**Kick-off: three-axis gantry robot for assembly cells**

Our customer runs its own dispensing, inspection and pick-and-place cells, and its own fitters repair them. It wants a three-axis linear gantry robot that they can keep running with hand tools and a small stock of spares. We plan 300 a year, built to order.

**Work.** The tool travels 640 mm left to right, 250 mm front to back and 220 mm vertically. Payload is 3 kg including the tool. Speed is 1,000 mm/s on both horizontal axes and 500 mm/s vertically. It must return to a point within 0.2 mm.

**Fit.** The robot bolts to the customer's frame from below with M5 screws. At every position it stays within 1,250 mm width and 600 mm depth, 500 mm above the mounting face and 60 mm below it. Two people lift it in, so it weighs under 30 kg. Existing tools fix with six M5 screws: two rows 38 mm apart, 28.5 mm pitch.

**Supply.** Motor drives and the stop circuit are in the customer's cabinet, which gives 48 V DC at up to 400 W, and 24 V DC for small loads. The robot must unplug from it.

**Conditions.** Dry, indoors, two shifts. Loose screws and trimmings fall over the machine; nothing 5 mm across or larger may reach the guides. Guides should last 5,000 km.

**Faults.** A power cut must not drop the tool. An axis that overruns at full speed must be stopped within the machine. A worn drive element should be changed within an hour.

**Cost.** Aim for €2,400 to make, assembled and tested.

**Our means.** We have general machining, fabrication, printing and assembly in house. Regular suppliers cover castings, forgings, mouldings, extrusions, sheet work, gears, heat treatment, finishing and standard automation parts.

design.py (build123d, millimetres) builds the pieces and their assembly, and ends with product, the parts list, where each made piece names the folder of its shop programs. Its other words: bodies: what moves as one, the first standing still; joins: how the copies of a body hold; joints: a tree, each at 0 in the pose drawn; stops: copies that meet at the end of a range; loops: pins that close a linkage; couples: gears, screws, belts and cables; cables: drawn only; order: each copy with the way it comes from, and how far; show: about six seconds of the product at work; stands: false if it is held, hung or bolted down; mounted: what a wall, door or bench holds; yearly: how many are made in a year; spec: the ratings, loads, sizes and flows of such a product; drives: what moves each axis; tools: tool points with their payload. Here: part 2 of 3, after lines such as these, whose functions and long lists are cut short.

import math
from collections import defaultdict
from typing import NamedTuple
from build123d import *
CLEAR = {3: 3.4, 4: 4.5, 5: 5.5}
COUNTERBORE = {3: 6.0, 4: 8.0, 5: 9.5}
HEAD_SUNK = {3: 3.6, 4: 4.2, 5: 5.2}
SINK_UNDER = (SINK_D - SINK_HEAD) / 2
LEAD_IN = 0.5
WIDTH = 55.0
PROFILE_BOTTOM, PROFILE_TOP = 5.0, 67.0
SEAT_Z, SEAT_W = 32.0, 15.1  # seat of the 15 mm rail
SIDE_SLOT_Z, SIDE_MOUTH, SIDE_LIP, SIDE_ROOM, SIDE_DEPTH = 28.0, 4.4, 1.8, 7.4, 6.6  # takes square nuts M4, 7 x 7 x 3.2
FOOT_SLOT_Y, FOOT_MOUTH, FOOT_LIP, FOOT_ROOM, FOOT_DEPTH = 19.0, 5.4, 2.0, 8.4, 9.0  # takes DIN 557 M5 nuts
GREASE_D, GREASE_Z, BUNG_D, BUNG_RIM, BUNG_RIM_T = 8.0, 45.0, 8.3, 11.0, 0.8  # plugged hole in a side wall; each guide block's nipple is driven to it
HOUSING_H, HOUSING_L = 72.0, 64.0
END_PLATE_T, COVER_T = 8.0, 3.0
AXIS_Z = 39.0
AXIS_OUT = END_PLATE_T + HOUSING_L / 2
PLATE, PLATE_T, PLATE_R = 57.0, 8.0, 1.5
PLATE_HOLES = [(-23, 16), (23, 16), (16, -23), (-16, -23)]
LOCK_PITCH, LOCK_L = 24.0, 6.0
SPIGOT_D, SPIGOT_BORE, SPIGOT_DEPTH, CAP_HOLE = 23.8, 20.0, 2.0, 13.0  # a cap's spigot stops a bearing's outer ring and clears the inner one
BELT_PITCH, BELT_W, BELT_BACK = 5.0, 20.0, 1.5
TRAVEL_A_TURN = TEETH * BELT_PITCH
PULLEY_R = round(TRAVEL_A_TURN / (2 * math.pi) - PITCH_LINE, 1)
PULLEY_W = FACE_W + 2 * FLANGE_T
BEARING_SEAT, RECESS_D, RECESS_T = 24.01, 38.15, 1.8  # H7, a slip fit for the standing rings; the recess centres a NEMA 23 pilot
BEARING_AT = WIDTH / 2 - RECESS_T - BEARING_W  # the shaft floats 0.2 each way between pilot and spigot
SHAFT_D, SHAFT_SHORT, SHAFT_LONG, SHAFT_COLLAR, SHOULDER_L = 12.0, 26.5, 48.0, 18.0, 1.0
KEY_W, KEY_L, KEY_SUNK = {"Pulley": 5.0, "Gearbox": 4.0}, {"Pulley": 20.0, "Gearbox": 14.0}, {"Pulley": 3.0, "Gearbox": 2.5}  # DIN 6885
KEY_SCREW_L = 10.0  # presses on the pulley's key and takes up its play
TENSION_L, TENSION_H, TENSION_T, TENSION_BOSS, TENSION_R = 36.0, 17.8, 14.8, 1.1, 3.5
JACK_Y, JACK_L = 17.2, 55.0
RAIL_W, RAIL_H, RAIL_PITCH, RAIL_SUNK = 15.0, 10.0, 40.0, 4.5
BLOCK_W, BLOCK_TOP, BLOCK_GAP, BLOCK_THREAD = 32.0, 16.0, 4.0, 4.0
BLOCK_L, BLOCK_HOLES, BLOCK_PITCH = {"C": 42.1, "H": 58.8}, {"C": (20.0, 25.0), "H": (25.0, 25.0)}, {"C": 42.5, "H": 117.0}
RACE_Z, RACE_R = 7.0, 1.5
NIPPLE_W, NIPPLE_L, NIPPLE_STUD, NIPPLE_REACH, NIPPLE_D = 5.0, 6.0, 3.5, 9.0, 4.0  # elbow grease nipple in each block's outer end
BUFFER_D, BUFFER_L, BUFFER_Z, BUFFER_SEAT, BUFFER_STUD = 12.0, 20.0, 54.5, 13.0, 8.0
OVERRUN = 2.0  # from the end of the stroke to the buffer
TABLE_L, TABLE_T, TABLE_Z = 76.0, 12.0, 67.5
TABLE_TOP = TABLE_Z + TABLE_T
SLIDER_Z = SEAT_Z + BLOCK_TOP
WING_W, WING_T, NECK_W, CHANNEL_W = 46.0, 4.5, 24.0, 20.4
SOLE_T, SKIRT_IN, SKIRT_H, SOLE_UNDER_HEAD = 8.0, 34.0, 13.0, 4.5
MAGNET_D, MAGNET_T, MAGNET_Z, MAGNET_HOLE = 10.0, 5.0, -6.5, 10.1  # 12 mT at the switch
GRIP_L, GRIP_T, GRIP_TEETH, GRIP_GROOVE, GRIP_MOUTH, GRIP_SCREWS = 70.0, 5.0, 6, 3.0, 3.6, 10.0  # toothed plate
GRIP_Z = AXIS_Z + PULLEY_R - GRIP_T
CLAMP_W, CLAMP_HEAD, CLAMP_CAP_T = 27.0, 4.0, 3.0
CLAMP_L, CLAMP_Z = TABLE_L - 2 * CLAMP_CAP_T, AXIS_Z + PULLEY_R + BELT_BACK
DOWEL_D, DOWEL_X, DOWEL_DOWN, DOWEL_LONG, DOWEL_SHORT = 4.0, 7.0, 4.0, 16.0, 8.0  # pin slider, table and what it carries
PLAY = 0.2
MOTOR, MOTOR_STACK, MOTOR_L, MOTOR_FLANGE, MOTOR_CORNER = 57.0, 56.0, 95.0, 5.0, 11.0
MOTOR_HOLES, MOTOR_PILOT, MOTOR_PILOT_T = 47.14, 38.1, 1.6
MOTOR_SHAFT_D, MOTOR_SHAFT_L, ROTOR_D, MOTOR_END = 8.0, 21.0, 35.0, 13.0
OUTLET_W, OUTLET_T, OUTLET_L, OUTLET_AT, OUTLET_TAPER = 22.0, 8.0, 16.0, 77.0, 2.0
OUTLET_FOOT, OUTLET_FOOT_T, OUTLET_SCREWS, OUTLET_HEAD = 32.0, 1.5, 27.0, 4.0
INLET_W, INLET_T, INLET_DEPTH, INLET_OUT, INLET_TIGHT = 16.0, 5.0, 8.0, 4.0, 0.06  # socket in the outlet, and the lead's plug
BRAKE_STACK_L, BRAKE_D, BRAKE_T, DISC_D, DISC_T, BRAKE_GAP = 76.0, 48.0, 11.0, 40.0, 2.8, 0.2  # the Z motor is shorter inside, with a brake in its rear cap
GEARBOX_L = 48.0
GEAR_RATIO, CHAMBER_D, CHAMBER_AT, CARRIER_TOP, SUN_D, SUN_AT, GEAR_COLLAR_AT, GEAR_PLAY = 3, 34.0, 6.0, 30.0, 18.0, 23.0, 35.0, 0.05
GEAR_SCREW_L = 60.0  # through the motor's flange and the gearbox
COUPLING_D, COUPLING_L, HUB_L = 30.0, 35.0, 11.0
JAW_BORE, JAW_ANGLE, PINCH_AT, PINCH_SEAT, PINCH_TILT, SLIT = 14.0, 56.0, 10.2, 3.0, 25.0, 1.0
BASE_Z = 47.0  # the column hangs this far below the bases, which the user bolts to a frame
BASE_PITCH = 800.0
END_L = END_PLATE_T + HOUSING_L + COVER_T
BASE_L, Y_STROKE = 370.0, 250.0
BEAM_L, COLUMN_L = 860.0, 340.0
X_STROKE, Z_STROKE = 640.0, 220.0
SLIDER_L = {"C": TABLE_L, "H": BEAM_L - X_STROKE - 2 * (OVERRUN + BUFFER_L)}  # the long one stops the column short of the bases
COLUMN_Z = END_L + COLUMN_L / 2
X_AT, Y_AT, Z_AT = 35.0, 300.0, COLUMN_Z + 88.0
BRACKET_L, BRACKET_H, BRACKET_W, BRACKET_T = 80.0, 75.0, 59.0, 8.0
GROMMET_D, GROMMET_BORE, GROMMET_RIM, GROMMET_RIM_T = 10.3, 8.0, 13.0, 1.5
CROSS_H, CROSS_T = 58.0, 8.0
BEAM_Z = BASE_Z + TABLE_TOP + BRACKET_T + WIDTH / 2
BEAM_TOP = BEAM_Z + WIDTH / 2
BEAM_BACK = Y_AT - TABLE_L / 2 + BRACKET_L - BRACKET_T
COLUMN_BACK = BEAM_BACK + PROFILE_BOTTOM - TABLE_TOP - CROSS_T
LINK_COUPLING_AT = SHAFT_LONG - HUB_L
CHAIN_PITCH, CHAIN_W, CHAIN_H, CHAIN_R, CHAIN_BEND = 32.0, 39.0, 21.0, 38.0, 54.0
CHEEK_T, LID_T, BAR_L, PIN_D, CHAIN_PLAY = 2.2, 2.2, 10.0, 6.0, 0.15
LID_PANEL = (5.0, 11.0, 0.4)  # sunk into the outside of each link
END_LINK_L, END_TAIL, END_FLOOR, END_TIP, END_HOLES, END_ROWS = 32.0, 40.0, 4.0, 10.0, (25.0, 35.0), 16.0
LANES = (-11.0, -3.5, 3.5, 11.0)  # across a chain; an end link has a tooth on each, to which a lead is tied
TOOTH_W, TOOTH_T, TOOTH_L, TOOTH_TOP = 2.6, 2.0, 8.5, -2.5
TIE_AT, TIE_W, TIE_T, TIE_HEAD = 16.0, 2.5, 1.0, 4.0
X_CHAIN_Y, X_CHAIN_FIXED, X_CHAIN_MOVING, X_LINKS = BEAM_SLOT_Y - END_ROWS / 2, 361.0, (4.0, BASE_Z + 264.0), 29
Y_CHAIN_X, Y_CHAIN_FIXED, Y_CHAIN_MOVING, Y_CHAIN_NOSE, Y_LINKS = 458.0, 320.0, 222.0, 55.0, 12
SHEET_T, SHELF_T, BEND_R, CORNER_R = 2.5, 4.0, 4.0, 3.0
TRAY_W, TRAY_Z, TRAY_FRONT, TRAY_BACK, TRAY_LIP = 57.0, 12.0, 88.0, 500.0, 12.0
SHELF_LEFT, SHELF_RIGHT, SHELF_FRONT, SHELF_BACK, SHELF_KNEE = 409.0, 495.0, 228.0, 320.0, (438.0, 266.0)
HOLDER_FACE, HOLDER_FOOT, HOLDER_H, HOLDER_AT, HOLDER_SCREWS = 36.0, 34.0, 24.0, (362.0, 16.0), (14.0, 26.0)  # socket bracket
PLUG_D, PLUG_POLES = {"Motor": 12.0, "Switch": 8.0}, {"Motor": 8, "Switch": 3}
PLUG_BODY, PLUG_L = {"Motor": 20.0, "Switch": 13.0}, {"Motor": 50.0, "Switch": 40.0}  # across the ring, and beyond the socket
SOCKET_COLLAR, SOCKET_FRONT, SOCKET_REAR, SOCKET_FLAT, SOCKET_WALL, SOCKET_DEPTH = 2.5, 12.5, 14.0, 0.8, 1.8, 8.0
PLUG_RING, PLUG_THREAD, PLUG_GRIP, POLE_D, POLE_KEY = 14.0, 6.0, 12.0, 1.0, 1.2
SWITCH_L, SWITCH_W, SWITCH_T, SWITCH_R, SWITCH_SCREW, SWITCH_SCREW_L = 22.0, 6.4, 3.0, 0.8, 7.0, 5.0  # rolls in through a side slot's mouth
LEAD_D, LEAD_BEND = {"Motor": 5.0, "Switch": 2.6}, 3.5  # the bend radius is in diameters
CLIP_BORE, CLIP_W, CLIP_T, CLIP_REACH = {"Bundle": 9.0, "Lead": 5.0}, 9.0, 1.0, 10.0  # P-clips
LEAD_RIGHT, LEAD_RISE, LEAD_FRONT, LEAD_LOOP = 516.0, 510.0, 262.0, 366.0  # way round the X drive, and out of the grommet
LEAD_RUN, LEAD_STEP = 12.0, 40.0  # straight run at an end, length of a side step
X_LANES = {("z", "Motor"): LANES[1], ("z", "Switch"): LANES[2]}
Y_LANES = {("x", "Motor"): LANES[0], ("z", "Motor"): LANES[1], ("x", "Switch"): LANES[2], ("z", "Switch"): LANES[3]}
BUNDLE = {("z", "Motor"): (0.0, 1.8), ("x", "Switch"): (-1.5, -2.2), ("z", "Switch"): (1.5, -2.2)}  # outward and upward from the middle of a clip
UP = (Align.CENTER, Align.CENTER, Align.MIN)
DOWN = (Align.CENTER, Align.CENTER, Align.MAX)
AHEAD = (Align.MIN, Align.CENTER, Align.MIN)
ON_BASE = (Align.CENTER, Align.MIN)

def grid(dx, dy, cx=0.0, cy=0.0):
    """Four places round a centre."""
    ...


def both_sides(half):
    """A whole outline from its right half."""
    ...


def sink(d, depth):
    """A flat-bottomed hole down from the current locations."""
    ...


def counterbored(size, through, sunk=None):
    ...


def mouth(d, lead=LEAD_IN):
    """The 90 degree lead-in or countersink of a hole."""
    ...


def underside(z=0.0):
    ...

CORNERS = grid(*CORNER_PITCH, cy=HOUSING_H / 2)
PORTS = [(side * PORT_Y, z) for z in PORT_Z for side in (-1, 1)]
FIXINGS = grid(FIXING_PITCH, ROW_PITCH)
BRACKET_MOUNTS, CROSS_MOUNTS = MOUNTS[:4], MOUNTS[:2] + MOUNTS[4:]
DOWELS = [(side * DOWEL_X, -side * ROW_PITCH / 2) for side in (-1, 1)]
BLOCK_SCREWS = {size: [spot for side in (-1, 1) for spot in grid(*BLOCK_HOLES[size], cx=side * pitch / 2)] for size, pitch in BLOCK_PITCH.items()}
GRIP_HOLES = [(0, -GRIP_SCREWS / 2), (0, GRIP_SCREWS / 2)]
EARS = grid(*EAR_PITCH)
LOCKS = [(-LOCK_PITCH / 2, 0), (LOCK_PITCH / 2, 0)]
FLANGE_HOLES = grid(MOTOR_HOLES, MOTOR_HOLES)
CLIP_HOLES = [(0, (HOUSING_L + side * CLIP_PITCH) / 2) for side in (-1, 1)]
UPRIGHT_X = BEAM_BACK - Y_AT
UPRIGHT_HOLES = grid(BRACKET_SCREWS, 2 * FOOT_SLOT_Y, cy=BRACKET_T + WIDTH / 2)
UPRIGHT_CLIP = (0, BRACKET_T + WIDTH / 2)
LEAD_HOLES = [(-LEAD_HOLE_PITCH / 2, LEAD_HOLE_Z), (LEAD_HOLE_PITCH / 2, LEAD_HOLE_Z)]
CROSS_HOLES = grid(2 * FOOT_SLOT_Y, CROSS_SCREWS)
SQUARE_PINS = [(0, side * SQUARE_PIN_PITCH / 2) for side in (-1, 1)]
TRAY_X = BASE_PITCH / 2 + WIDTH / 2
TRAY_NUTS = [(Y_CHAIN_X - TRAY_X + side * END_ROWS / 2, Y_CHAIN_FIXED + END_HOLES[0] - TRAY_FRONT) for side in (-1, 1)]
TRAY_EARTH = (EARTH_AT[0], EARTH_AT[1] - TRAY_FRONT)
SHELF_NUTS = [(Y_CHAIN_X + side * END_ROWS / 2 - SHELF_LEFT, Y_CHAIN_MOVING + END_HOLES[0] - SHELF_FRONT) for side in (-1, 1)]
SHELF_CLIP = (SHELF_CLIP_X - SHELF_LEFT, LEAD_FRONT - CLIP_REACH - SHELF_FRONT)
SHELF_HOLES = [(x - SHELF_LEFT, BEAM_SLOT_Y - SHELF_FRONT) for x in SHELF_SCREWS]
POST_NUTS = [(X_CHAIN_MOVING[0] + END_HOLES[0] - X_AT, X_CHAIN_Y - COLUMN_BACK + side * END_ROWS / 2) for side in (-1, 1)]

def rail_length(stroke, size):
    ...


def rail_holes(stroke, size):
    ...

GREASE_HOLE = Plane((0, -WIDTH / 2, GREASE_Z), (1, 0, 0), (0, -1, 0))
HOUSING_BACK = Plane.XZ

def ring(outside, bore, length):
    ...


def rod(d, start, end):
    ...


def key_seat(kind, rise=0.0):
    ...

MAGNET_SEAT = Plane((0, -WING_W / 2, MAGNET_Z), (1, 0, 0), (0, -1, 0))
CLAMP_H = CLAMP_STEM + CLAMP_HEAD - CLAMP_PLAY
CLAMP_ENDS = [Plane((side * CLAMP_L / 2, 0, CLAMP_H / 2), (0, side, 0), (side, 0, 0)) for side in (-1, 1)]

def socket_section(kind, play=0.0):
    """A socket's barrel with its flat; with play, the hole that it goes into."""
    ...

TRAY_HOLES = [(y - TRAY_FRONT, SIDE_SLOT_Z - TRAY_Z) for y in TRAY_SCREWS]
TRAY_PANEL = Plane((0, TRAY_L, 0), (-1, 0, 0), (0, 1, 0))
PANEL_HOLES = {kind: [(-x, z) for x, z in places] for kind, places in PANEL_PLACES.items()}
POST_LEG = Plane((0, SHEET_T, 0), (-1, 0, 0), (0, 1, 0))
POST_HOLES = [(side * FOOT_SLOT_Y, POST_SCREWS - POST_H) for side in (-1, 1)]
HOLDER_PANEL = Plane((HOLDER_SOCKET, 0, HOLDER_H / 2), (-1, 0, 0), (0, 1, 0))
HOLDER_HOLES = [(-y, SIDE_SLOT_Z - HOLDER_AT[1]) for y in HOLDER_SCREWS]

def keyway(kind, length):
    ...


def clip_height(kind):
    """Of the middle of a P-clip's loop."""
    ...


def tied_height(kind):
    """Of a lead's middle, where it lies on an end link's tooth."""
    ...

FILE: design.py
def make_cable_tie(kind):
    r, middle, bottom = LEAD_D[kind] / 2, tied_height(kind), TOOTH_TOP - TOOTH_T
    with BuildPart() as part:
        with BuildSketch(Plane.YZ):
            for band, mode in ((TIE_T, Mode.ADD), (0, Mode.SUBTRACT)):
                with BuildSketch(mode=mode):
                    with BuildLine():
                        Polyline((-r - band, middle), (-TOOTH_W / 2 - band, bottom - band), (TOOTH_W / 2 + band, bottom - band), (r + band, middle))
                        ThreePointArc((r + band, middle), (0, middle + r + band), (-r - band, middle))
                    make_face()
        extrude(amount=TIE_W / 2, both=True)
        with Locations((0, 0, middle + r + TIE_T / 2)):
            Box(TIE_HEAD, TIE_HEAD, TIE_HEAD - TIE_T, align=UP)
    return part.part


def rail_section(play=0.0):
    with BuildSketch() as section:
        Rectangle(RAIL_W + 2 * play, RAIL_H + play, align=ON_BASE)
        with Locations((-RAIL_W / 2, RACE_Z), (RAIL_W / 2, RACE_Z)):
            Circle(RACE_R - play, mode=Mode.SUBTRACT)
    return section.sketch


def make_rail(stroke, size):
    with BuildPart() as part:
        extrude(Plane.YZ * rail_section(), rail_length(stroke, size) / 2, both=True)
        chamfer([edge for end in part.faces().filter_by(Axis.X) for edge in end.edges()], LEAD_IN)
        with Locations(*[(x, 0, RAIL_H) for x in rail_holes(stroke, size)]):
            counterbored(3, RAIL_H, RAIL_SUNK)
    return part.part


def nipple_seat(size):
    return Plane((BLOCK_L[size] / 2, 0, GREASE_Z - SEAT_Z), (0, 1, 0), (1, 0, 0))


def make_guide_block(size):
    with BuildPart() as part:
        with Locations((0, 0, BLOCK_GAP)):
            Box(BLOCK_L[size], BLOCK_W, BLOCK_TOP - BLOCK_GAP, align=UP)
        chamfer(part.edges().filter_by(Axis.X), LEAD_IN)
        extrude(Plane.YZ * rail_section(0.03), BLOCK_L[size], both=True, mode=Mode.SUBTRACT)
        with Locations(*[(x, y, BLOCK_TOP) for x, y in grid(*BLOCK_HOLES[size])]):
            sink(3, BLOCK_THREAD)
        with Locations(nipple_seat(size)):
            sink(3, NIPPLE_STUD + 1)
    return part.part


def make_belt(length):
    """The corded back of the belt."""
    with BuildPart() as part:
        with BuildSketch(Plane.XZ):
            SlotCenterToCenter(length + 2 * AXIS_OUT, 2 * (PULLEY_R + BELT_BACK))
            SlotCenterToCenter(length + 2 * AXIS_OUT, 2 * PULLEY_R, mode=Mode.SUBTRACT)
        extrude(amount=BELT_W / 2, both=True)
    return part.part


INLET = Plane((0, (MOTOR + OUTLET_T) / 2 - LEAD_IN, OUTLET_AT), (1, 0, 0), (0, 0, -1))


def inlet_section(tight=0.0):
    """Two cut corners key the plug."""
    with BuildSketch() as section:
        Rectangle(INLET_W + tight, INLET_T + tight)
        chamfer(section.vertices().group_by(Axis.Y)[0], 1.5)
    return section.sketch


def make_motor_case(stack=MOTOR_L):
    with BuildPart() as part:
        with BuildSketch():
            RectangleRounded(MOTOR, MOTOR, 3)
        extrude(amount=MOTOR_FLANGE)
        for start, end, across in ((MOTOR_FLANGE, MOTOR_END, MOTOR), (MOTOR_END, MOTOR_L - MOTOR_END, MOTOR_STACK), (MOTOR_L - MOTOR_END, MOTOR_L, MOTOR)):
            with BuildSketch(Plane.XY.offset(start)) as section:
                Rectangle(across, across)
                chamfer(section.vertices(), MOTOR_CORNER)
                with Locations(*FLANGE_HOLES):
                    Circle(COUNTERBORE[4] / 2 + LEAD_IN, mode=Mode.SUBTRACT)
            extrude(amount=end - start)
        Cylinder(MOTOR_PILOT / 2, MOTOR_PILOT_T, align=DOWN)
        with BuildSketch(Plane.XY.offset(OUTLET_AT)), Locations((0, MOTOR_STACK / 2)):
            Rectangle(OUTLET_FOOT, OUTLET_FOOT_T, align=ON_BASE)
            Polygon(*both_sides([(OUTLET_W / 2, 0), (OUTLET_W / 2 - OUTLET_TAPER, OUTLET_T)]), align=None)
        extrude(amount=OUTLET_L)
        with Locations(*[Plane((side * OUTLET_SCREWS / 2, MOTOR_STACK / 2, OUTLET_AT + OUTLET_L / 2), z_dir=(0, 1, 0)) for side in (-1, 1)]):
            Cylinder(OUTLET_HEAD / 2, 2 * OUTLET_FOOT_T, align=UP)
        extrude(INLET * inlet_section(), -INLET_DEPTH, mode=Mode.SUBTRACT)
        with Locations(*[(x, y, MOTOR_FLANGE) for x, y in FLANGE_HOLES]):
            sink(5, MOTOR_FLANGE)
        with Locations((0, 0, MOTOR_L)):
            sink(MOTOR_SHAFT_D + 0.06, MOTOR_L + MOTOR_PILOT_T)
            sink(12, 3)
        with Locations((0, 0, stack - MOTOR_END)):
            sink(ROTOR_D + 0.4, stack - 2 * MOTOR_END)
    return part.part


def make_motor_rotor(stack=MOTOR_L):
    with BuildPart() as part:
        add(rod(MOTOR_SHAFT_D, -MOTOR_SHAFT_L, MOTOR_L - 4))
        with Locations((0, 0, stack / 2)):
            Cylinder(ROTOR_D / 2, stack - 2 * MOTOR_END - 0.2)
    return part.part


DISC_AT = BRAKE_STACK_L + BRAKE_T + BRAKE_GAP


def make_brake_motor_case():
    with BuildPart() as part:
        add(make_motor_case(BRAKE_STACK_L))
        with Locations((0, 0, DISC_AT + DISC_T + BRAKE_GAP)):
            sink(BRAKE_D, BRAKE_T + DISC_T + 2 * BRAKE_GAP)
    return part.part


def make_brake_magnet():
    return ring(BRAKE_D, SHAFT_D, BRAKE_T)


def make_brake_disc():
    return ring(DISC_D, MOTOR_SHAFT_D, DISC_T)


def make_outlet_plug():
    with BuildPart() as part:
        extrude(Pos(0, 0, -INLET_DEPTH) * inlet_section(INLET_TIGHT), INLET_DEPTH + INLET_OUT)
    return part.part


def pinch(turn):
    return Rot(0, 0, turn) * Location(Plane((PINCH_AT, -PINCH_SEAT, HUB_L / 2), z_dir=(0, -1, 0)))


def slit_collar(bore, turn):
    with BuildPart() as part:
        add(ring(COUPLING_D, bore, HUB_L))
        with Locations(Rot(0, 0, turn)):
            Box(COUPLING_D, SLIT, HUB_L, align=AHEAD, mode=Mode.SUBTRACT)
        with Locations(pinch(turn)):
            Cylinder(COUNTERBORE[4] / 2 - 0.3, COUPLING_D, align=UP, mode=Mode.SUBTRACT)
            sink(CLEAR[4], PINCH_SEAT)
            sink(4, COUPLING_D)
    return part.part


PINCH, GEAR_PINCH = pinch(-PINCH_TILT), Pos(0, 0, GEAR_COLLAR_AT) * pinch(180)
KEY_HOLE = GEAR_PINCH * Pos(0, 0, MOTOR / 2 - PINCH_SEAT)


def make_gearbox_case():
    with BuildPart() as part:
        with BuildSketch():
            RectangleRounded(MOTOR, MOTOR, PLATE_R)
            with Locations(*FLANGE_HOLES):
                Circle(CLEAR[4] / 2, mode=Mode.SUBTRACT)
        extrude(amount=GEARBOX_L)
        Cylinder(MOTOR_PILOT / 2, MOTOR_PILOT_T, align=DOWN)
        with Locations((0, 0, CARRIER_TOP + GEAR_PLAY)):
            sink(CHAMBER_D, CARRIER_TOP + GEAR_PLAY - CHAMBER_AT)
            sink(SPIGOT_BORE, GEARBOX_L)
        with Locations((0, 0, GEARBOX_L)):
            sink(SUN_D + 2 * GEAR_PLAY, GEARBOX_L - CARRIER_TOP)
            sink(CHAMBER_D, GEARBOX_L - GEAR_COLLAR_AT + GEAR_PLAY)
            sink(RECESS_D, RECESS_T)
            mouth(RECESS_D)
        with Locations(KEY_HOLE):
            sink(6, MOTOR / 2)  # plugged way to the clamp's screw
    return part.part


def make_gearbox_output():
    with BuildPart() as part:
        Cylinder(SPIGOT_BORE / 2 - GEAR_PLAY, CARRIER_TOP, align=UP)
        with Locations((0, 0, CARRIER_TOP)):
            Cylinder(CHAMBER_D / 2 - GEAR_PLAY, CARRIER_TOP - CHAMBER_AT - GEAR_PLAY, align=DOWN)
            sink(SUN_D + 2 * GEAR_PLAY, CARRIER_TOP - SUN_AT + GEAR_PLAY)
        depth = SHAFT_LONG - WIDTH / 2 + 1
        with Locations(underside()):
            sink(SHAFT_D, depth)
            mouth(SHAFT_D)
        keyway("Gearbox", depth)
    return part.part


def make_gearbox_input():
    with BuildPart() as part:
        with Locations((0, 0, SUN_AT)):
            add(ring(SUN_D, MOTOR_SHAFT_D, GEAR_COLLAR_AT - SUN_AT))
        with Locations((0, 0, GEAR_COLLAR_AT)):
            add(slit_collar(MOTOR_SHAFT_D, 180))
    return part.part


def jaw_section(turn, angle, count):
    reach = COUPLING_D / 2
    with BuildSketch() as section:
        with PolarLocations(0, count, turn):
            Polygon((0, 0), (reach, -reach * math.tan(math.radians(angle / 2))), (reach, reach * math.tan(math.radians(angle / 2))), align=None)
        Circle(reach, mode=Mode.INTERSECT)
        Circle(JAW_BORE / 2, mode=Mode.SUBTRACT)
    return section.sketch


def make_coupling_hub():
    with BuildPart() as part:
        add(slit_collar(SHAFT_D, -PINCH_TILT))
        extrude(Plane.XY.offset(HUB_L) * jaw_section(45, JAW_ANGLE, 2), COUPLING_L - 2 * HUB_L - 1)
    return part.part


def make_coupling_spider():
    with BuildPart() as part:
        add(ring(JAW_BORE, SHAFT_D + 0.4, COUPLING_L - 2 * HUB_L))
        extrude(jaw_section(0, 90 - JAW_ANGLE, 4), COUPLING_L - 2 * HUB_L)
    return part.part


def make_home_switch():
    with BuildPart() as part:
        Box(SWITCH_L, SWITCH_W, SWITCH_T, align=DOWN)
        fillet(part.edges().filter_by(Axis.X), SWITCH_R)
        with Locations((-SWITCH_SCREW, 0)):
            sink(3, SWITCH_T)
    return part.part


def insert_section(kind, play=0.0):
    """The keyed hollow of a socket with its pins; with play, the nose of its plug."""
    r = PLUG_D[kind] / 2 - SOCKET_WALL
    with BuildSketch() as section:
        Circle(r - play)
        with Locations((0, -r)):
            Rectangle(POLE_KEY + 2 * play, POLE_KEY + 2 * play, mode=Mode.SUBTRACT)
        with PolarLocations(r / 2, PLUG_POLES[kind], 180 / PLUG_POLES[kind] - 90):
            Circle(POLE_D / 2, mode=Mode.SUBTRACT)
    return section.sketch


def make_socket(kind):
    with BuildPart() as part:
        extrude(socket_section(kind), -SOCKET_REAR)
        Cylinder(PLUG_D[kind] / 2 + SOCKET_WALL, SOCKET_COLLAR, align=UP)
        Cylinder(PLUG_D[kind] / 2, SOCKET_FRONT, align=UP)
        for z, depth in ((SOCKET_FRONT, -SOCKET_DEPTH), (-SOCKET_REAR, SOCKET_DEPTH)):
            extrude(Pos(0, 0, z) * insert_section(kind), depth, mode=Mode.SUBTRACT)
    return part.part


def make_socket_nut(kind):
    with BuildPart() as part:
        with BuildSketch():
            RegularPolygon(PLUG_D[kind] / 2 + 1, 6, major_radius=False, rotation=30)
            Circle(PLUG_D[kind] / 2, mode=Mode.SUBTRACT)
        extrude(amount=-SOCKET_COLLAR)
    return part.part


def make_plug(kind):
    r = PLUG_BODY[kind] / 2
    with BuildPart() as part:
        with Locations((0, 0, PLUG_THREAD)):
            Cylinder(r, PLUG_RING, align=DOWN)
            sink(PLUG_D[kind], PLUG_THREAD)
        Cylinder(r - LEAD_IN, PLUG_L[kind] - PLUG_GRIP, align=DOWN)
        with Locations((0, 0, -PLUG_L[kind])):
            Cone(LEAD_D[kind] / 2 + 2.5, r - 1.5, PLUG_GRIP, align=UP)
        extrude(insert_section(kind, 0.1), SOCKET_DEPTH - 1)
    return part.part


CHAIN_IN = CHAIN_W / 2 - 2 * CHEEK_T - CHAIN_PLAY


def cheek_outline(outline, pin, swings):
    """A side plate, cut back at one pin for the neighbour that swings there."""
    with BuildSketch() as section:
        add(outline)
        if swings:
            with Locations((pin, 0)):
                Circle(CHAIN_H / 2 + CHAIN_PLAY, mode=Mode.SUBTRACT)
            for angle in swings:
                with Locations(Pos(pin, 0) * Rot(0, 0, angle)):
                    Rectangle(CHAIN_PITCH, CHAIN_H + 2 * CHAIN_PLAY, align=(Align.MIN, Align.CENTER), mode=Mode.SUBTRACT)
    return section.sketch


def cheeks(outer, inner, eye=None, stud=None):
    """Both sides of a link: outer plates with an eye, inner plates with a stud."""
    for side in (-1, 1):
        extrude(Plane.XZ.offset(-side * CHAIN_W / 2) * outer, CHEEK_T, dir=(0, -side, 0))
        extrude(Plane.XZ.offset(-side * CHAIN_IN) * inner, CHEEK_T, dir=(0, side, 0))
        if eye is not None:
            with Locations(Plane((eye, side * CHAIN_W / 2, 0), z_dir=(0, side, 0))):
                sink(PIN_D + 2 * CHAIN_PLAY, CHEEK_T)
        if stud is not None:
            with Locations(Plane((stud, side * (CHAIN_W / 2 - CHAIN_PLAY), 0), z_dir=(0, side, 0))):
                Cylinder(PIN_D / 2, CHEEK_T, align=DOWN)
                sink(PIN_D / 2, CHEEK_T)


def make_chain_link():
    with BuildSketch() as plate, Locations((CHAIN_PITCH / 2, 0)):
        SlotCenterToCenter(CHAIN_PITCH, CHAIN_H)
    with BuildPart() as part:
        with Locations((CHAIN_PITCH / 2, 0, 0)):
            Box(BAR_L, CHAIN_W, CHAIN_H)
            Box(BAR_L, 2 * CHAIN_IN, CHAIN_H - 2 * LID_T, mode=Mode.SUBTRACT)
            with Locations((0, 0, -CHAIN_H / 2)):
                Box(CHAIN_PITCH - 2 * CHAIN_PLAY, 2 * (CHAIN_IN - CHAIN_PLAY), LID_T, align=UP)
                Box(*LID_PANEL, align=UP, mode=Mode.SUBTRACT)
        cheeks(cheek_outline(plate.sketch, CHAIN_PITCH, (0, CHAIN_BEND)), cheek_outline(plate.sketch, 0, (180, 180 - CHAIN_BEND)), eye=0, stud=CHAIN_PITCH)
    return part.part


def end_link(fixed):
    root, half = (CHAIN_PITCH - BAR_L) / 2, CHAIN_H / 2
    taper = [(END_LINK_L, -half), (END_LINK_L, END_TIP - half), (root, half)]
    with BuildSketch() as plate:
        Circle(half)
        Polygon((0, -half), *taper, (0, half), align=None)
    cut_back = cheek_outline(plate.sketch, 0, (180, 180 - CHAIN_BEND if fixed else 180 + CHAIN_BEND))
    with BuildPart() as part:
        with BuildSketch(Plane.XZ):
            Polygon((root, -half), *taper, align=None)
        extrude(amount=CHAIN_W / 2, both=True)
        with Locations((root, 0, -half)):
            Box(END_LINK_L, 2 * CHAIN_IN, CHAIN_H, align=AHEAD, mode=Mode.SUBTRACT)
            Box((END_TAIL if fixed else END_LINK_L) - root, 2 * CHAIN_IN, END_FLOOR, align=AHEAD)
            Box(TOOTH_T, 2 * CHAIN_IN, half + TOOTH_TOP, align=AHEAD)
        with Locations(*[(root, lane, TOOTH_TOP - TOOTH_T) for lane in LANES]):
            Box(TOOTH_L, TOOTH_W, TOOTH_T, align=AHEAD)
        with Locations(*[(x, side * END_ROWS / 2, END_FLOOR - half) for x in END_HOLES[:1 + fixed] for side in (-1, 1)]):
            sink(CLEAR[4], END_FLOOR)
        if fixed:
            cheeks(cut_back, plate.sketch, stud=0)
        else:
            cheeks(plate.sketch, cut_back, eye=0)
    return part.part


def make_fixed_end_link():
    return end_link(True)


def make_moving_end_link():
    return end_link(False)


# ---------------------------------------------------------------- where everything goes

PLACES, BODIES, GROUPS, JOINS, JOINTS, COUPLES, LOOPS, STOPS = defaultdict(list), defaultdict(list, bases=[]), [], [], [], [], [], []
NAMED = {}


def frame(origin, x_dir, z_dir):
    return Location(Plane(origin, x_dir, z_dir))


def point(place, *local):
    return [round(v, 3) for v in (place * Pos(*local)).position]


def heading(place, *local):
    return [round(v, 5) for v in (place * Pos(*local)).position - place.position]


def spots(place, holes, z=0.0):
    return [place * Pos(x, y, z) for x, y in holes]


def put(steps, piece, body, places, way=None, travel=60):
    """Places copies, and adds their step; they come along their own Z unless a way is given. Gives their names."""
    names = [f"{piece}-{len(PLACES[piece]) + k + 1}" for k in range(len(places))]
    PLACES[piece] += places
    BODIES[body] += names
    how = {"in_place": way} if isinstance(way, str) else {"from": way or heading(places[0], 0, 0, 1), "travel": travel}
    steps.append({"put": names, **how} if steps else {"put": names})
    return names


def put_unit(steps, parts, place, way=None, travel=60):
    """The parts of a bought unit, in one step; a part may have its own place in the unit."""
    names = [name for piece, body, *inside in parts for name in put([], piece, body, [place * inside[0] if inside else place])]
    steps.append({"put": names, "from": way or heading(place, 0, 0, 1), "travel": travel})
    return names


def put_group(steps, name, inside, way=None, travel=60):
    GROUPS.append({"group": name, "steps": inside})
    steps.append({"put": ["@" + name], "from": way, "travel": travel} if steps else {"put": ["@" + name]})


class Module(NamedTuple):
    name: str
    piece: str
    place: Location
    length: float
    stroke: float
    carriage_at: float
    body: str
    carries: str
    axis: str
    caps: dict  # what closes the drive housing on each side; the shaft's long end comes out of the first
    homed: bool
    size: str  # of its guide blocks
    greased_from: int  # the side with the grease hole

    @property
    def carriage(self):
        return self.place * Pos(self.carriage_at, 0, 0)

    @property
    def long_side(self):
        return next(iter(self.caps))

    @property
    def travel(self):
        return [side * (self.stroke / 2 + OVERRUN) - self.carriage_at for side in (-1, 1)]

    def end(self, way):
        return self.place * frame((way * self.length / 2, 0, 0), (0, way, 0), (way, 0, 0))

    def shaft(self, way, side):
        return self.place * frame((way * (self.length / 2 + AXIS_OUT), 0, AXIS_Z), (-side, 0, 0), (0, side, 0))

    def keyed(self, way):
        """A pulley's place, with its key toward the drive end."""
        return self.shaft(way, self.long_side) * Rot(0, 0, 90 + 90 * self.long_side)


BASE_Y = END_L + BASE_L / 2
LEFT, RIGHT = (frame((side * BASE_PITCH / 2, BASE_Y, BASE_Z), (0, 1, 0), (0, 0, 1)) for side in (-1, 1))
LEFT_BASE = Module("left base", "Base", LEFT, BASE_L, Y_STROKE, Y_AT - BASE_Y, "bases", "beam", "y", {1: "Gearbox", -1: "Shaft cap"}, False, "C", 1)
RIGHT_BASE = Module("right base", "Base", RIGHT, BASE_L, Y_STROKE, Y_AT - BASE_Y, "bases", "beam", "y", {1: "Shaft cap", -1: "Bearing cap"}, True, "C", -1)
BEAM = Module("beam", "Beam", frame((0, BEAM_BACK + PROFILE_BOTTOM, BEAM_Z), (1, 0, 0), (0, -1, 0)), BEAM_L, X_STROKE, X_AT, "beam", "column", "x", {1: "Gearbox", -1: "Bearing cap"}, True, "H", -1)
COLUMN = Module("column", "Column", frame((X_AT, COLUMN_BACK + PROFILE_BOTTOM, COLUMN_Z), (0, 0, 1), (0, -1, 0)), COLUMN_L, Z_STROKE, Z_AT - COLUMN_Z, "column", "tool carriage", "z", {-1: "Gearbox", 1: "Bearing cap"}, True, "C", -1)
MODULES = (LEFT_BASE, BEAM, COLUMN)
SLIDER, BLOCK = {"C": "Slider", "H": "Beam slider"}, {"C": "Guide block", "H": "Beam guide block"}
OUTLET_TURN, GEARBOX_TURN = {"y": -90, "x": 0, "z": 180}, {"y": 0, "x": 0, "z": 180}


class Chain(NamedTuple):
    """In its own axes the fixed pin is the origin, the lower run goes along X and the loop rises along Z."""

    axis: str
    place: Location
    links: int
    end: float
    rise: float
    nose: float  # how far the loop's upper curve stands ahead of its lower one
    holder: str
    carrier: str
    lanes: dict

    def path(self, s, foot, end):
        far = max(foot + self.nose, end)
        slope, straight = math.atan2(self.rise - 2 * CHAIN_R, far - foot), math.hypot(self.rise - 2 * CHAIN_R, far - foot)
        if s < foot:
            return s, 0.0
        first = min(s - foot, CHAIN_R * slope)
        between = min(s - foot - first, straight)
        second = min(s - foot - first - between, CHAIN_R * (math.pi - slope))
        turn = (first + second) / CHAIN_R
        back = s - foot - first - between - second
        return foot + between * math.cos(slope) + CHAIN_R * math.sin(turn) - back, between * math.sin(slope) + CHAIN_R * (1 - math.cos(turn))

    def pins(self, travel=0.0):
        """Where the pins lie when the carrier has gone so far."""
        foot = (self.links * CHAIN_PITCH + self.end - travel - math.pi * CHAIN_R) / 2
        for _ in range(30):
            pins, s = [(0.0, 0.0)], 0.0
            for _ in range(self.links):
                for _ in range(5):
                    s += CHAIN_PITCH - math.dist(pins[-1], self.path(s, foot, self.end - travel))
                pins.append(self.path(s, foot, self.end - travel))
            foot += (self.end - travel - pins[-1][0]) / 2
        return pins

    def slopes(self, travel=0.0):
        pins = self.pins(travel)
        return [math.degrees(math.atan2(abs(b[1] - a[1]), b[0] - a[0])) for a, b in zip(pins, pins[1:])]

    def bends(self, travel=0.0):
        slopes = self.slopes(travel)
        return [b - a for a, b in zip([0.0] + slopes, slopes)]

    def link_places(self):
        return [self.place * Pos(t, 0, h) * Rot(0, -slope, 0) for (t, h), slope in zip(self.pins(), self.slopes())]

    def link_body(self, k):
        return f"{self.axis} chain link {k + 1}"

    @property
    def fixed_end(self):
        return self.place * Rot(0, 0, 180)

    @property
    def moving_end(self):
        return self.place * Pos(self.end, 0, self.rise) * Rot(0, 0, 180)


X_CHAIN_Z, Y_CHAIN_Z = BEAM_TOP + CHAIN_H / 2, BASE_Z + TRAY_Z + SHEET_T + CHAIN_H / 2
X_CHAIN = Chain("x", frame((X_CHAIN_FIXED, X_CHAIN_Y, X_CHAIN_Z), (-1, 0, 0), (0, 0, 1)), X_LINKS, X_CHAIN_FIXED - X_CHAIN_MOVING[0], X_CHAIN_MOVING[1] - X_CHAIN_Z, -math.inf, "beam", "column", X_LANES)
Y_CHAIN = Chain("y", frame((Y_CHAIN_X, Y_CHAIN_FIXED, Y_CHAIN_Z), (0, -1, 0), (0, 0, 1)), Y_LINKS, Y_CHAIN_FIXED - Y_CHAIN_MOVING, X_CHAIN_Z + SHELF_T - Y_CHAIN_Z, Y_CHAIN_NOSE, "bases", "beam", Y_LANES)

BRACKETS = [base.carriage * Pos(0, 0, TABLE_TOP) for base in (LEFT_BASE, RIGHT_BASE)]
CROSS = BEAM.carriage * Pos(0, 0, TABLE_TOP)
TRAY = Pos(TRAY_X, TRAY_FRONT, BASE_Z + TRAY_Z)
SHELF = Pos(SHELF_LEFT, SHELF_FRONT, BEAM_TOP)
POST = Pos(X_AT, COLUMN_BACK, X_CHAIN_MOVING[1] - CHAIN_H / 2)
GROMMET = BRACKETS[1] * Location(Plane.YZ.offset(UPRIGHT_X + BRACKET_T)) * Pos(*LEAD_HOLES[0])
HOLDER = Pos(-TRAY_X, HOLDER_AT[0], BASE_Z + HOLDER_AT[1]) * Rot(0, 0, 180)

# P-clips: two behind the X drive and one on the shelf for the bundle; one each for the X switch's and the Z motor's lead
BEHIND_BEAM = BEAM.end(1) * Pos(0, 0, END_PLATE_T) * Location(HOUSING_BACK)
BEHIND_COLUMN = COLUMN.end(1) * Pos(0, 0, END_PLATE_T) * Location(HOUSING_BACK)
BACK_CLIPS = [spot * Rot(0, 0, 180) for spot in spots(BEHIND_BEAM, CLIP_HOLES)]
FRONT_CLIP = SHELF * Pos(*SHELF_CLIP, SHELF_T) * Rot(0, 0, 90)
SWITCH_CLIP = BRACKETS[1] * Location(Plane.YZ.offset(UPRIGHT_X + BRACKET_T)) * Pos(*UPRIGHT_CLIP) * Rot(0, 0, -90)
COLUMN_CLIP = BEHIND_COLUMN * Pos(*CLIP_HOLES[0]) * Rot(0, 0, 180)

# Screws that go into slot nuts
UPRIGHT_SCREWS = [spot for at in BRACKETS for spot in spots(at * Location(Plane.YZ), UPRIGHT_HOLES, UPRIGHT_X + BRACKET_T)]
COLUMN_SCREWS = spots(CROSS * Location(underside(HEAD_SUNK[5])), CROSS_HOLES)
POST_FIXINGS = spots(POST * Location(POST_LEG), POST_HOLES)
TRAY_FIXINGS = spots(TRAY * Location(Plane.YZ), TRAY_HOLES, SHEET_T)
HOLDER_FIXINGS = spots(HOLDER * Location(Plane.YZ), HOLDER_HOLES, SHEET_T)
SHELF_FIXINGS = spots(SHELF, SHELF_HOLES, SHELF_T)
X_CHAIN_FIXINGS = spots(X_CHAIN.fixed_end, [(x, END_ROWS / 2) for x in END_HOLES], END_FLOOR - CHAIN_H / 2)


def under(screws, depth, turn=0):
    return [screw * Pos(0, 0, -depth) * Rot(0, 0, turn) for screw in screws]

SLOT_NUTS = {
    "left base": {4: under(HOLDER_FIXINGS, SHEET_T + SIDE_LIP)},
    "right base": {4: under(TRAY_FIXINGS, SHEET_T + SIDE_LIP)},
    "beam": {4: under(SHELF_FIXINGS, SHELF_T + SIDE_LIP) + under(X_CHAIN_FIXINGS, END_FLOOR + SIDE_LIP), 5: under(UPRIGHT_SCREWS, BRACKET_T + FOOT_LIP)},
    "column": {5: under(COLUMN_SCREWS, CROSS_T - HEAD_SUNK[5] + FOOT_LIP, 90) + under(POST_FIXINGS, SHEET_T + FOOT_LIP, 90)},
}


def fit_guide(steps, m):
    """Profile, slot nuts, home switch, rail and slider. Gives the slider's name."""
    along = heading(m.place, 1, 0, 0)
    lying = m.place * Rot(0, 0, 90 + 90 * m.greased_from)
    profile_copy, = put(steps, f"{m.piece} profile", m.body, [lying])
    JOINS.append([*put(steps, "Grease plug", m.body, [lying * Location(GREASE_HOLE)]), profile_copy, "press"])
    for size, nuts in SLOT_NUTS[m.name].items():
        put(steps, f"Slot nut M{size}", m.body, nuts, along, m.length)
    if m.homed:
        switch = NAMED[m.axis, "switch"] = m.place * frame((m.stroke / 2, SIDE_LIP - WIDTH / 2, SIDE_SLOT_Z), (1, 0, 0), (0, -1, 0))
        put(steps, "Home switch", m.body, [switch], along, m.length / 2)
        put(steps, "Set screw M3x5, thread lock", m.body, [switch * Pos(-SWITCH_SCREW, 0, SWITCH_SCREW_L + SIDE_LIP - SIDE_DEPTH)])
    seat = m.place * Pos(0, 0, SEAT_Z)
    put(steps, f"{m.piece} rail", m.body, [seat])
    put(steps, "Cap screw M3x12, thread lock", m.body, spots(seat, [(x, 0) for x in rail_holes(m.stroke, m.size)], RAIL_H - RAIL_SUNK))
    inside, at = [], m.carriage * Pos(0, 0, SLIDER_Z)
    slider, = put(inside, SLIDER[m.size], m.carries, [at])
    if m.homed:
        magnet, = put(inside, "Magnet", m.carries, [at * Location(MAGNET_SEAT.offset(-MAGNET_T))])
        JOINS.append([magnet, slider, "glue"])
    blocks = [at * Pos(way * BLOCK_PITCH[m.size] / 2, 0, -BLOCK_TOP) * Rot(0, 0, 90 - 90 * way) for way in (-1, 1)]
    put(inside, BLOCK[m.size], m.carries, blocks, heading(m.place, 0, 0, -1))
    put(inside, "Cap screw M3x8, thread lock", m.carries, spots(at, BLOCK_SCREWS[m.size], SOLE_UNDER_HEAD))
    for way, block in zip((-1, 1), blocks):
        put(inside, "Grease nipple", m.carries, [block * Location(nipple_seat(m.size)) * Rot(0, 0, 90 - 90 * way * m.greased_from)])
    put(inside, "Toothed plate", m.carries, [m.carriage * Pos(0, 0, GRIP_Z)])
    put(inside, "Countersunk screw M3x10, thread lock", m.carries, spots(m.carriage, GRIP_HOLES, GRIP_Z + GRIP_T - SINK_UNDER))
    put_group(steps, f"{m.name} slider", inside, along, m.length / 2 - m.carriage_at + SLIDER_L[m.size])
    return slider


def fit_housing(steps, m, way, piece, turned=False):
    inside, end = [], m.end(way)
    put(inside, piece, m.body, [end * (Pos(0, 0, END_PLATE_T + HOUSING_L) * Rot(0, 180, 0) if turned else Pos(0, 0, END_PLATE_T))])
    put(inside, "End plate", m.body, [end], heading(end, 0, 0, -1))
    put(inside, "Countersunk screw M3x16, thread lock", m.body, spots(end * Location(underside(SINK_UNDER)), CORNERS))
    buffer, = put(inside, "Buffer", m.body, [end * Location(underside()) * Pos(0, BUFFER_Z)])
    STOPS.append({"joint": m.axis, "at": m.travel[way > 0], "between": [*last(SLIDER[m.size]), buffer]})
    put_group(steps, f"{m.name} {piece.lower()}", inside, heading(end, 0, 0, 1), 100)
    put(steps, "Cap screw M4x12, thread lock", m.body, spots(end, PORTS, END_PLATE_T - HEAD_SUNK[4]), travel=100)


def fit_bearing(steps, m, side, shaft):
    """It is pressed on the shaft, up to the shoulder, and slides in the housing."""
    _, inner = put_unit(steps, [("Bearing outer ring", m.body), ("Bearing inner ring", f"{m.axis} drive")], m.shaft(1, side) * Pos(0, 0, BEARING_AT))
    JOINS.append([inner, shaft, "press"])


def fit_drive(steps, m):
    """Housing, pulley, keyed shaft and bearings. Gives the names of pulley and shaft."""
    body, out, inside = f"{m.axis} drive", m.keyed(1), []
    fit_housing(steps, m, 1, "Drive housing", m.long_side < 0)
    pulley, = put(steps, "Drive pulley", body, [out], heading(m.place, 1, 0, 0), 80)
    shaft, = put(inside, "Drive shaft" if "Bearing cap" in m.caps.values() else "Through shaft", body, [out])
    fit_bearing(inside, m, m.long_side, shaft)
    for kind in ("Pulley", "Gearbox") if "Gearbox" in m.caps.values() else ("Pulley",):
        JOINS.append([*put(inside, f"{kind} key", body, [out * Location(key_seat(kind))]), shaft, "press"])
    put_group(steps, f"{m.name} shaft", inside, heading(out, 0, 0, 1), 100)
    fit_bearing(steps, m, -m.long_side, shaft)
    put(steps, "Set screw M5x10, thread lock", body, [out * Location(key_seat("Pulley", KEY_W["Pulley"] + KEY_SCREW_L))])
    return pulley, shaft


def fit_idler(steps, m):
    """Housing, idler, and the sliders and screws that tension the belt. Gives the pulley's name."""
    fit_housing(steps, m, -1, "Idler housing")
    pulley, _ = put_unit(steps, [("Idler pulley", f"{m.name} idler"), ("Idler core", m.body)], m.keyed(-1), heading(m.place, -1, 0, 0), 80)
    for side in (-1, 1):
        put(steps, "Tension slider", m.body, [m.shaft(-1, side) * Pos(0, 0, PULLEY_W / 2) * Rot(0, 0, 90 + 90 * side)])
    put(steps, "Idler axle", m.body, [m.shaft(-1, 1)], travel=80)
    put(steps, "Jack screw", m.body, spots(m.end(-1), [(-JACK_Y, AXIS_Z), (JACK_Y, AXIS_Z)], END_PLATE_T + JACK_L), travel=80)
    return pulley


def fit_coupling(steps, name, at):
    """A jaw coupling of the link shaft, which starts at that place. Gives its hubs' names."""
    inside, body, far = [], "y drive", at * Pos(0, 0, COUPLING_L) * Rot(0, 180, 0)
    hubs = put(inside, "Coupling hub", body, [at])
    put(inside, "Coupling spider", body, [at * Pos(0, 0, HUB_L)])
    hubs = hubs + put(inside, "Coupling hub", body, [far], heading(at, 0, 0, 1))
    for hub in (at, far):
        put(inside, "Cap screw M4x10, thread lock", body, [hub * PINCH])
    put_group(steps, name, inside, heading(at, 0, 0, 1), 70)
    return hubs


def fit_table(steps, m):
    """The clamp on both ends of the belt, and the dowelled table over it."""
    inside, at = [], m.carriage * Pos(0, 0, CLAMP_Z)
    put(inside, "Belt clamp", m.carries, [at])
    for end in CLAMP_ENDS:
        put(inside, "Clamp cap", m.carries, [at * Location(end)])
        put(inside, "Countersunk screw M3x8, thread lock", m.carries, [at * Location(end.offset(CLAMP_CAP_T - SINK_UNDER))])
    put_group(steps, f"{m.name} belt clamp", inside, heading(at, 0, 0, 1))
    put(steps, "Countersunk screw M3x8, thread lock", m.carries, spots(at, EARS, CLAMP_H - SINK_UNDER))
    inside, (piece, dowel) = [], ("Tool table", "Short dowel") if m is COLUMN else ("Carriage table", "Dowel")
    table, = put(inside, piece, m.carries, [m.carriage * Pos(0, 0, TABLE_Z)])
    JOINS.extend([pin, table, "press"] for pin in put(inside, dowel, m.carries, spots(m.carriage, DOWELS, TABLE_Z + WING_T - DOWEL_DOWN), heading(at, 0, 0, -1)))
    put_group(steps, f"{m.name} table", inside, heading(at, 0, 0, 1))
    put(steps, "Cap screw M3x8, thread lock", m.carries, spots(m.carriage, FIXINGS, TABLE_TOP - HEAD_SUNK[3]))


def fit_motor(steps, m, face):
    """Gearbox and motor, on four long screws; the input's clamp is tightened through the plugged hole."""
    drive, rotor = f"{m.axis} drive", f"{m.axis} motor"
    turn = Rot(0, 0, GEARBOX_TURN[m.axis])
    gears = [("Gearbox case", m.body, turn), ("Gearbox output", drive, Rot(0, 0, 90 + 90 * m.long_side)), ("Gearbox input", rotor, turn), ("Gearbox clamp screw", rotor, turn * GEAR_PINCH)]
    _, carrier, sun, _ = put_unit(steps, gears, face)
    motor = NAMED[m.axis, "motor"] = face * Pos(0, 0, GEARBOX_L) * Rot(0, 0, OUTLET_TURN[m.axis])
    braked = [("Brake motor case", m.body), ("Brake motor rotor", rotor), ("Brake magnet", m.body, Pos(0, 0, BRAKE_STACK_L)), ("Brake disc", rotor, Pos(0, 0, DISC_AT))]
    case, shaft = NAMED[m.axis, "drive"] = put_unit(steps, braked if m is COLUMN else [("Motor case", m.body), ("Motor rotor", rotor)], motor)[:2]
    put(steps, f"Cap screw M4x{GEAR_SCREW_L:g}, thread lock", m.body, spots(motor, FLANGE_HOLES, MOTOR_FLANGE), travel=160)
    put(steps, "Set screw M6x6, thread lock", m.body, [face * turn * KEY_HOLE])
    JOINS.extend([[sun, shaft, "clamp"], [*put(steps, "Outlet plug", m.body, [motor * Location(INLET)], travel=20), case, "press"]])
    for name in (drive, rotor):
        JOINTS.append({"name": name, "type": "hinge", "on": m.body, "moves": name, "at": point(face, 0, 0, -WIDTH / 2 if name == drive else GEARBOX_L), "axis": heading(m.place, 0, 1, 0)})
    COUPLES.append({"follows": rotor, "drive": drive, "ratio": GEAR_RATIO, "between": [sun, carrier], "unit": True})


def fit_clips(steps, kind, body, places, screw="Button screw M4x8, thread lock"):
    put(steps, f"{kind} clip", body, places, travel=30)
    put(steps, screw, body, under(places, -2 * CLIP_T), travel=30)


def last(*pieces):
    return [f"{piece}-{len(PLACES[piece])}" for piece in pieces]


def build_module(m):
    steps, drive = [], f"{m.axis} drive"
    slider = fit_guide(steps, m)
    pulley, shaft = fit_drive(steps, m)
    idler = fit_idler(steps, m)
    belt, = put(steps, f"{m.piece} belt", m.body, [m.place * Pos(0, 0, AXIS_Z)], "threaded")
    fit_table(steps, m)
    for side in (-1, 1):
        face = m.shaft(-1, side) * Pos(0, 0, WIDTH / 2)
        put(steps, "Side plate", m.body, [face])
        put(steps, "Cap screw M4x10, thread lock", m.body, spots(face, PLATE_HOLES, PLATE_T - HEAD_SUNK[4]))
        put(steps, "Set screw M6x6, thread lock", m.body, spots(m.shaft(-1, side), LOCKS, PULLEY_W / 2 + TENSION_T + LOCK_L))
    for side, cap in m.caps.items():
        face = m.shaft(1, side) * Pos(0, 0, WIDTH / 2)
        if cap != "Gearbox":
            put(steps, cap, m.body, [face])
            put(steps, "Cap screw M4x10, thread lock", m.body, spots(face, FLANGE_HOLES, PLATE_T - HEAD_SUNK[4]))
            continue
        JOINTS.append({"name": m.axis, "type": "slide", "on": m.body, "moves": m.carries, "at": point(m.carriage, 0, 0, SEAT_Z + RACE_Z), "axis": heading(m.place, 1, 0, 0), "range": m.travel})
        COUPLES.append({"follows": drive, "drive": m.axis, "ratio": 360 / TRAVEL_A_TURN, "between": [pulley, slider], "belt": belt})
        fit_motor(steps, m, face)
    for way in (-1, 1):
        cover = m.end(way) * Pos(0, 0, END_PLATE_T + HOUSING_L)
        put(steps, "End cover", m.body, [cover])
        put(steps, "Countersunk screw M3x10, thread lock", m.body, spots(cover, CORNERS, COVER_T - SINK_UNDER))
    JOINTS.append({"name": f"{m.name} idler", "type": "hinge", "on": m.body, "moves": f"{m.name} idler", "at": point(m.shaft(-1, 1), 0, 0, 0), "axis": heading(m.place, 0, 1, 0)})
    COUPLES.append({"follows": f"{m.name} idler", "drive": drive, "between": [idler, pulley], "belt": belt})
    NAMED[m.name, "shaft"] = shaft
    return steps


def with_nuts(steps, piece, body, place, holes, underneath, way, thickness=SHEET_T):
    """A sheet piece with its clinch nuts. Gives the places of the screws that go into them."""
    inside = []
    sheet, = put(inside, piece, body, [place])
    JOINS.extend([nut, sheet, "press"] for nut in put(inside, "Clinch nut", body, [spot * Rot(180, 0, 0) for spot in spots(place, holes, underneath)]))
    if place is TRAY:
        earth = TRAY * Pos(*TRAY_EARTH) * Rot(180, 0, 0)
        JOINS.append([*put(inside, "Earth stud", body, [earth * Pos(0, 0, -SHEET_T)], [0, 0, 1]), sheet, "press"])
        put(inside, "Earth nut", body, [earth])
    put_group(steps, piece.lower(), inside, way, 100)
    return spots(place, holes, underneath + thickness + END_FLOOR)


def fit_sockets(steps, kind, axes, *panels):
    """Panel sockets, their nuts, and the plugs of those axes' leads."""
    for places in panels:
        inward = heading(places[0], 0, 0, -1)
        put(steps, f"{kind} socket", "bases", places, travel=30)
        put(steps, f"{kind} socket nut", "bases", under(places, SHEET_T), inward, 20)
        put(steps, f"{kind} plug", "bases", under(places, SOCKET_REAR), inward, 20)
    NAMED.update({(axis, kind, "plug"): place for axis, place in zip(axes, PLACES[f"{kind} plug"])})


def fit_chain(steps, chain, fixed_screws, moving_screws):
    for piece, body, place, screws in (("Fixed end link", chain.holder, chain.fixed_end, fixed_screws), ("Moving end link", chain.carrier, chain.moving_end, moving_screws)):
        NAMED[chain.axis, body, "end link"], = put(steps, piece, body, [place], travel=40)
        put(steps, "Flanged screw M4x10, thread lock", body, screws, travel=30)
    axis, before = heading(chain.place, 0, -1, 0), chain.holder
    for k, (place, bend) in enumerate(zip(chain.link_places(), chain.bends())):
        put(steps, "Chain link", chain.link_body(k), [place], "opened")  # its cheeks spring over the studs of the link before
        JOINTS.append({"name": f"{chain.axis}{k + 1}", "type": "hinge", "on": before, "moves": chain.link_body(k), "at": point(place, 0, 0, 0), "axis": axis, "range": [round(-bend, 2), round(CHAIN_BEND - bend, 2)], "limp": True})
        before = chain.link_body(k)
    LOOPS.append({"between": [before, chain.carrier], "at": point(chain.moving_end, 0, 0, 0), "axis": axis})


def tie_leads(steps, chain):
    for body, place in ((chain.holder, chain.fixed_end), (chain.carrier, chain.moving_end)):
        for (_, kind), lane in chain.lanes.items():
            tie, = put(steps, f"{kind} lead tie", body, [place * Pos(TIE_AT, -lane, 0)], "tied")
            JOINS.append([tie, NAMED[chain.axis, body, "end link"], "tie"])


def build_gantry():
    steps, link = [], frame((0, BASE_Y + BASE_L / 2 + AXIS_OUT, BASE_Z + AXIS_Z), (0, 1, 0), (1, 0, 0))
    left, right = build_module(LEFT_BASE), build_module(RIGHT_BASE)
    put_group(steps, "left base", left)
    near = fit_coupling(steps, "left link coupling", LEFT_BASE.shaft(1, -1) * Pos(0, 0, LINK_COUPLING_AT))
    shaft, = put(steps, "Link shaft", "y drive", [link])
    far = fit_coupling(right, "right link coupling", RIGHT_BASE.shaft(1, 1) * Pos(0, 0, LINK_COUPLING_AT))
    put_group(steps, "right base", right, [1, 0, 0])
    JOINS.extend([[near[0], NAMED["left base", "shaft"], "clamp"], [near[1], shaft, "clamp"], [far[0], NAMED["right base", "shaft"], "clamp"], [far[1], shaft, "clamp"]])
    tray_screws = with_nuts(steps, "Chain tray", "bases", TRAY, TRAY_NUTS, 0, [1, 0, 0])
    put(steps, "Button screw M4x8, thread lock", "bases", TRAY_FIXINGS, travel=80)
    put(steps, "Socket bracket", "bases", [HOLDER], [0, 0, 1], 80)
    put(steps, "Button screw M4x8, thread lock", "bases", HOLDER_FIXINGS)
    fit_sockets(steps, "Motor", "xzy", spots(TRAY * Location(TRAY_PANEL), PANEL_HOLES["Motor"]), [HOLDER * Location(HOLDER_PANEL)])
    fit_sockets(steps, "Switch", "yxz", spots(TRAY * Location(TRAY_PANEL), PANEL_HOLES["Switch"]))
    brackets = put(steps, "Beam bracket", "beam", BRACKETS)
    JOINS.append([*put(steps, "Grommet", "beam", [GROMMET]), brackets[1], "press"])
    put(steps, "Cap screw M4x10, thread lock", "beam", [spot for at in BRACKETS for spot in spots(at, BRACKET_MOUNTS, BRACKET_T - HEAD_SUNK[4])], travel=90)
    put_group(steps, "beam", build_module(BEAM), [0, 0, 1], 120)
    put(steps, "Cap screw M5x16, thread lock", "beam", UPRIGHT_SCREWS)
    column, inside = build_module(COLUMN), []
    plate, = put(inside, "Cross plate", "column", [CROSS])
    JOINS.extend([pin, plate, "press"] for pin in put(inside, "Column dowel", "column", spots(CROSS, SQUARE_PINS), [0, 1, 0]))
    put_group(column, "cross plate", inside, [0, 1, 0])
    put(column, "Cap screw M5x10, thread lock", "column", COLUMN_SCREWS)
    post_screws = with_nuts(column, "Chain post", "column", POST, POST_NUTS, -SHEET_T, [0, 1, 0])
    put(column, "Cap screw M5x10, thread lock", "column", POST_FIXINGS, travel=100)
    put_group(steps, "column", column, [0, -1, 0], 340)
    put(steps, "Cap screw M4x10, thread lock", "column", spots(CROSS, CROSS_MOUNTS, CROSS_T - HEAD_SUNK[4]), travel=100)
    *shelf_screws, _ = with_nuts(steps, "Chain shelf", "beam", SHELF, [*SHELF_NUTS, SHELF_CLIP], 0, [0, 0, 1], SHELF_T)
    put(steps, "Button screw M4x10, thread lock", "beam", SHELF_FIXINGS)
    fit_chain(steps, Y_CHAIN, tray_screws, shelf_screws)
    fit_chain(steps, X_CHAIN, X_CHAIN_FIXINGS, post_screws)
    for chain in (Y_CHAIN, X_CHAIN):
        tie_leads(steps, chain)
    fit_clips(steps, "Bundle", "beam", BACK_CLIPS)
    fit_clips(steps, "Bundle", "beam", [FRONT_CLIP], "Button screw M4x10, thread lock")
    fit_clips(steps, "Lead", "beam", [SWITCH_CLIP])
    fit_clips(steps, "Lead", "column", [COLUMN_CLIP])
    return GROUPS + steps


ORDER = build_gantry()

# ---------------------------------------------------------------- leads


def on(body, place, local, way):
    return [body, point(place, *local), heading(place, *way)]


def ahead(mark, distance):
    return Vector(mark[1]) + Vector(mark[2]) * distance


def laid(kind, start, corners, end):
    """A lead on one body, in straight runs and round corners."""
    marks = [Vector(start[1]), *map(Vector, corners), Vector(end[1])]
    through = [start]
    for before, corner, after in zip(marks, marks[1:], marks[2:]):
        coming, going = (corner - before).normalized(), (after - corner).normalized()
        tangent = LEAD_BEND * LEAD_D[kind] * math.tan(math.radians(coming.get_angle(going)) / 2)
        through += [on(start[0], Pos(corner + way * reach), (0, 0, 0), way) for way, reach in ((coming, -tangent), (going, tangent))]
    return through + [end]


def through_chain(chain, axis, kind):
    """From the tie in the moving end link to the one in the fixed end link."""
    lane = chain.lanes[axis, kind]
    links = [on(chain.link_body(k), place, (CHAIN_PITCH / 2, lane, 0), (-1, 0, 0)) for k, place in enumerate(chain.link_places())]
    tie = (TIE_AT, -lane, tied_height(kind))
    return [on(chain.carrier, chain.moving_end, tie, (-1, 0, 0)), *links[::-1], on(chain.holder, chain.fixed_end, tie, (1, 0, 0))]


def from_motor(module):
    return on(module.body, NAMED[module.axis, "motor"], INLET.offset(INLET_OUT).origin, (0, 0, -1))


def from_switch(module):
    return on(module.body, NAMED[module.axis, "switch"], (SWITCH_L / 2, 0, -SWITCH_T / 2), (1, 0, 0))


def plug_end(axis, kind):
    return on("bases", NAMED[axis, kind, "plug"], (0, 0, -PLUG_L[kind]), (0, 0, 1))


def to_plug(axis, kind, start, run):
    plug = plug_end(axis, kind)
    return laid(kind, start, [ahead(start, run), ahead(plug, -2 * LEAD_RUN)], plug)


def in_clip(place, kind):
    return point(place, CLIP_REACH, 0, clip_height(kind))


def behind_beam(axis, kind):
    """Y and Z of a lead in the clips behind the X drive."""
    (_, y, z), (out, up) = in_clip(BACK_CLIPS[0], "Bundle"), BUNDLE[axis, kind]
    return y + out, z + up


def by_y_chain(axis, kind, start, corners):
    """Into the Y chain, through the clips round the X drive if the lead comes from behind the beam, and on to its plug."""
    chain = through_chain(Y_CHAIN, axis, kind)
    x, _, z = chain[0][1]
    if (axis, kind) in BUNDLE:
        (back, low), (out, up) = behind_beam(axis, kind), BUNDLE[axis, kind]
        front, high = LEAD_FRONT + up, in_clip(FRONT_CLIP, "Bundle")[2] + out
        corners = [*corners, (LEAD_RIGHT + out, back, low), (LEAD_RISE + out, front, low), (LEAD_RISE + out, front, high), (x, front, high)]
    else:
        corners = [*corners, (x, start[1][1], z)]
    return laid(kind, start, corners, chain[0]) + chain[1:-1] + to_plug(axis, kind, chain[-1], END_LINK_L)


def by_both_chains(kind, start, corners):
    """From the column through the X chain and the grommet of the right bracket to the Y chain."""
    chain, x = through_chain(X_CHAIN, "z", kind), corners[-1][0]
    (_, y, z), (back, low), out = chain[0][1], behind_beam("z", kind), 4 * BUNDLE["z", kind][0]
    hole_x, _, hole_z = point(GROMMET, math.copysign(GROMMET_BORE - LEAD_D[kind] - PLAY, X_LANES["z", kind]) / -2, 0, 0)
    to_hole = [(hole_x, y, X_CHAIN_Z), (hole_x, BEAM_BACK - BRACKET_T / 2, hole_z), (hole_x, LEAD_LOOP + out, hole_z), (BEAM_L / 2 - out, back, low)]
    return laid(kind, start, [*corners, (x, y, z + LEAD_STEP), (x, y, z)], chain[0]) + chain[1:-1] + by_y_chain("z", kind, chain[-1], to_hole)


def motor_leads():
    y_motor, x_motor, z_motor = map(from_motor, MODULES)
    plug = plug_end("y", "Motor")
    yield laid("Motor", y_motor, [ahead(y_motor, LEAD_RUN), (plug[1][0], y_motor[1][1], plug[1][2])], plug)
    yield by_y_chain("x", "Motor", x_motor, [ahead(x_motor, LEAD_RUN), (Y_CHAIN_X + Y_LANES["x", "Motor"], x_motor[1][1], BEAM_TOP + GEARBOX_L)])
    (_, y, z), (x, behind, clip_z) = z_motor[1], in_clip(COLUMN_CLIP, "Lead")
    yield by_both_chains("Motor", z_motor, [(x + 2 * LEAD_STEP, y, z), (x + LEAD_STEP, behind, z), (x, behind, z), (x, behind, clip_z - 2 * LEAD_RUN)])
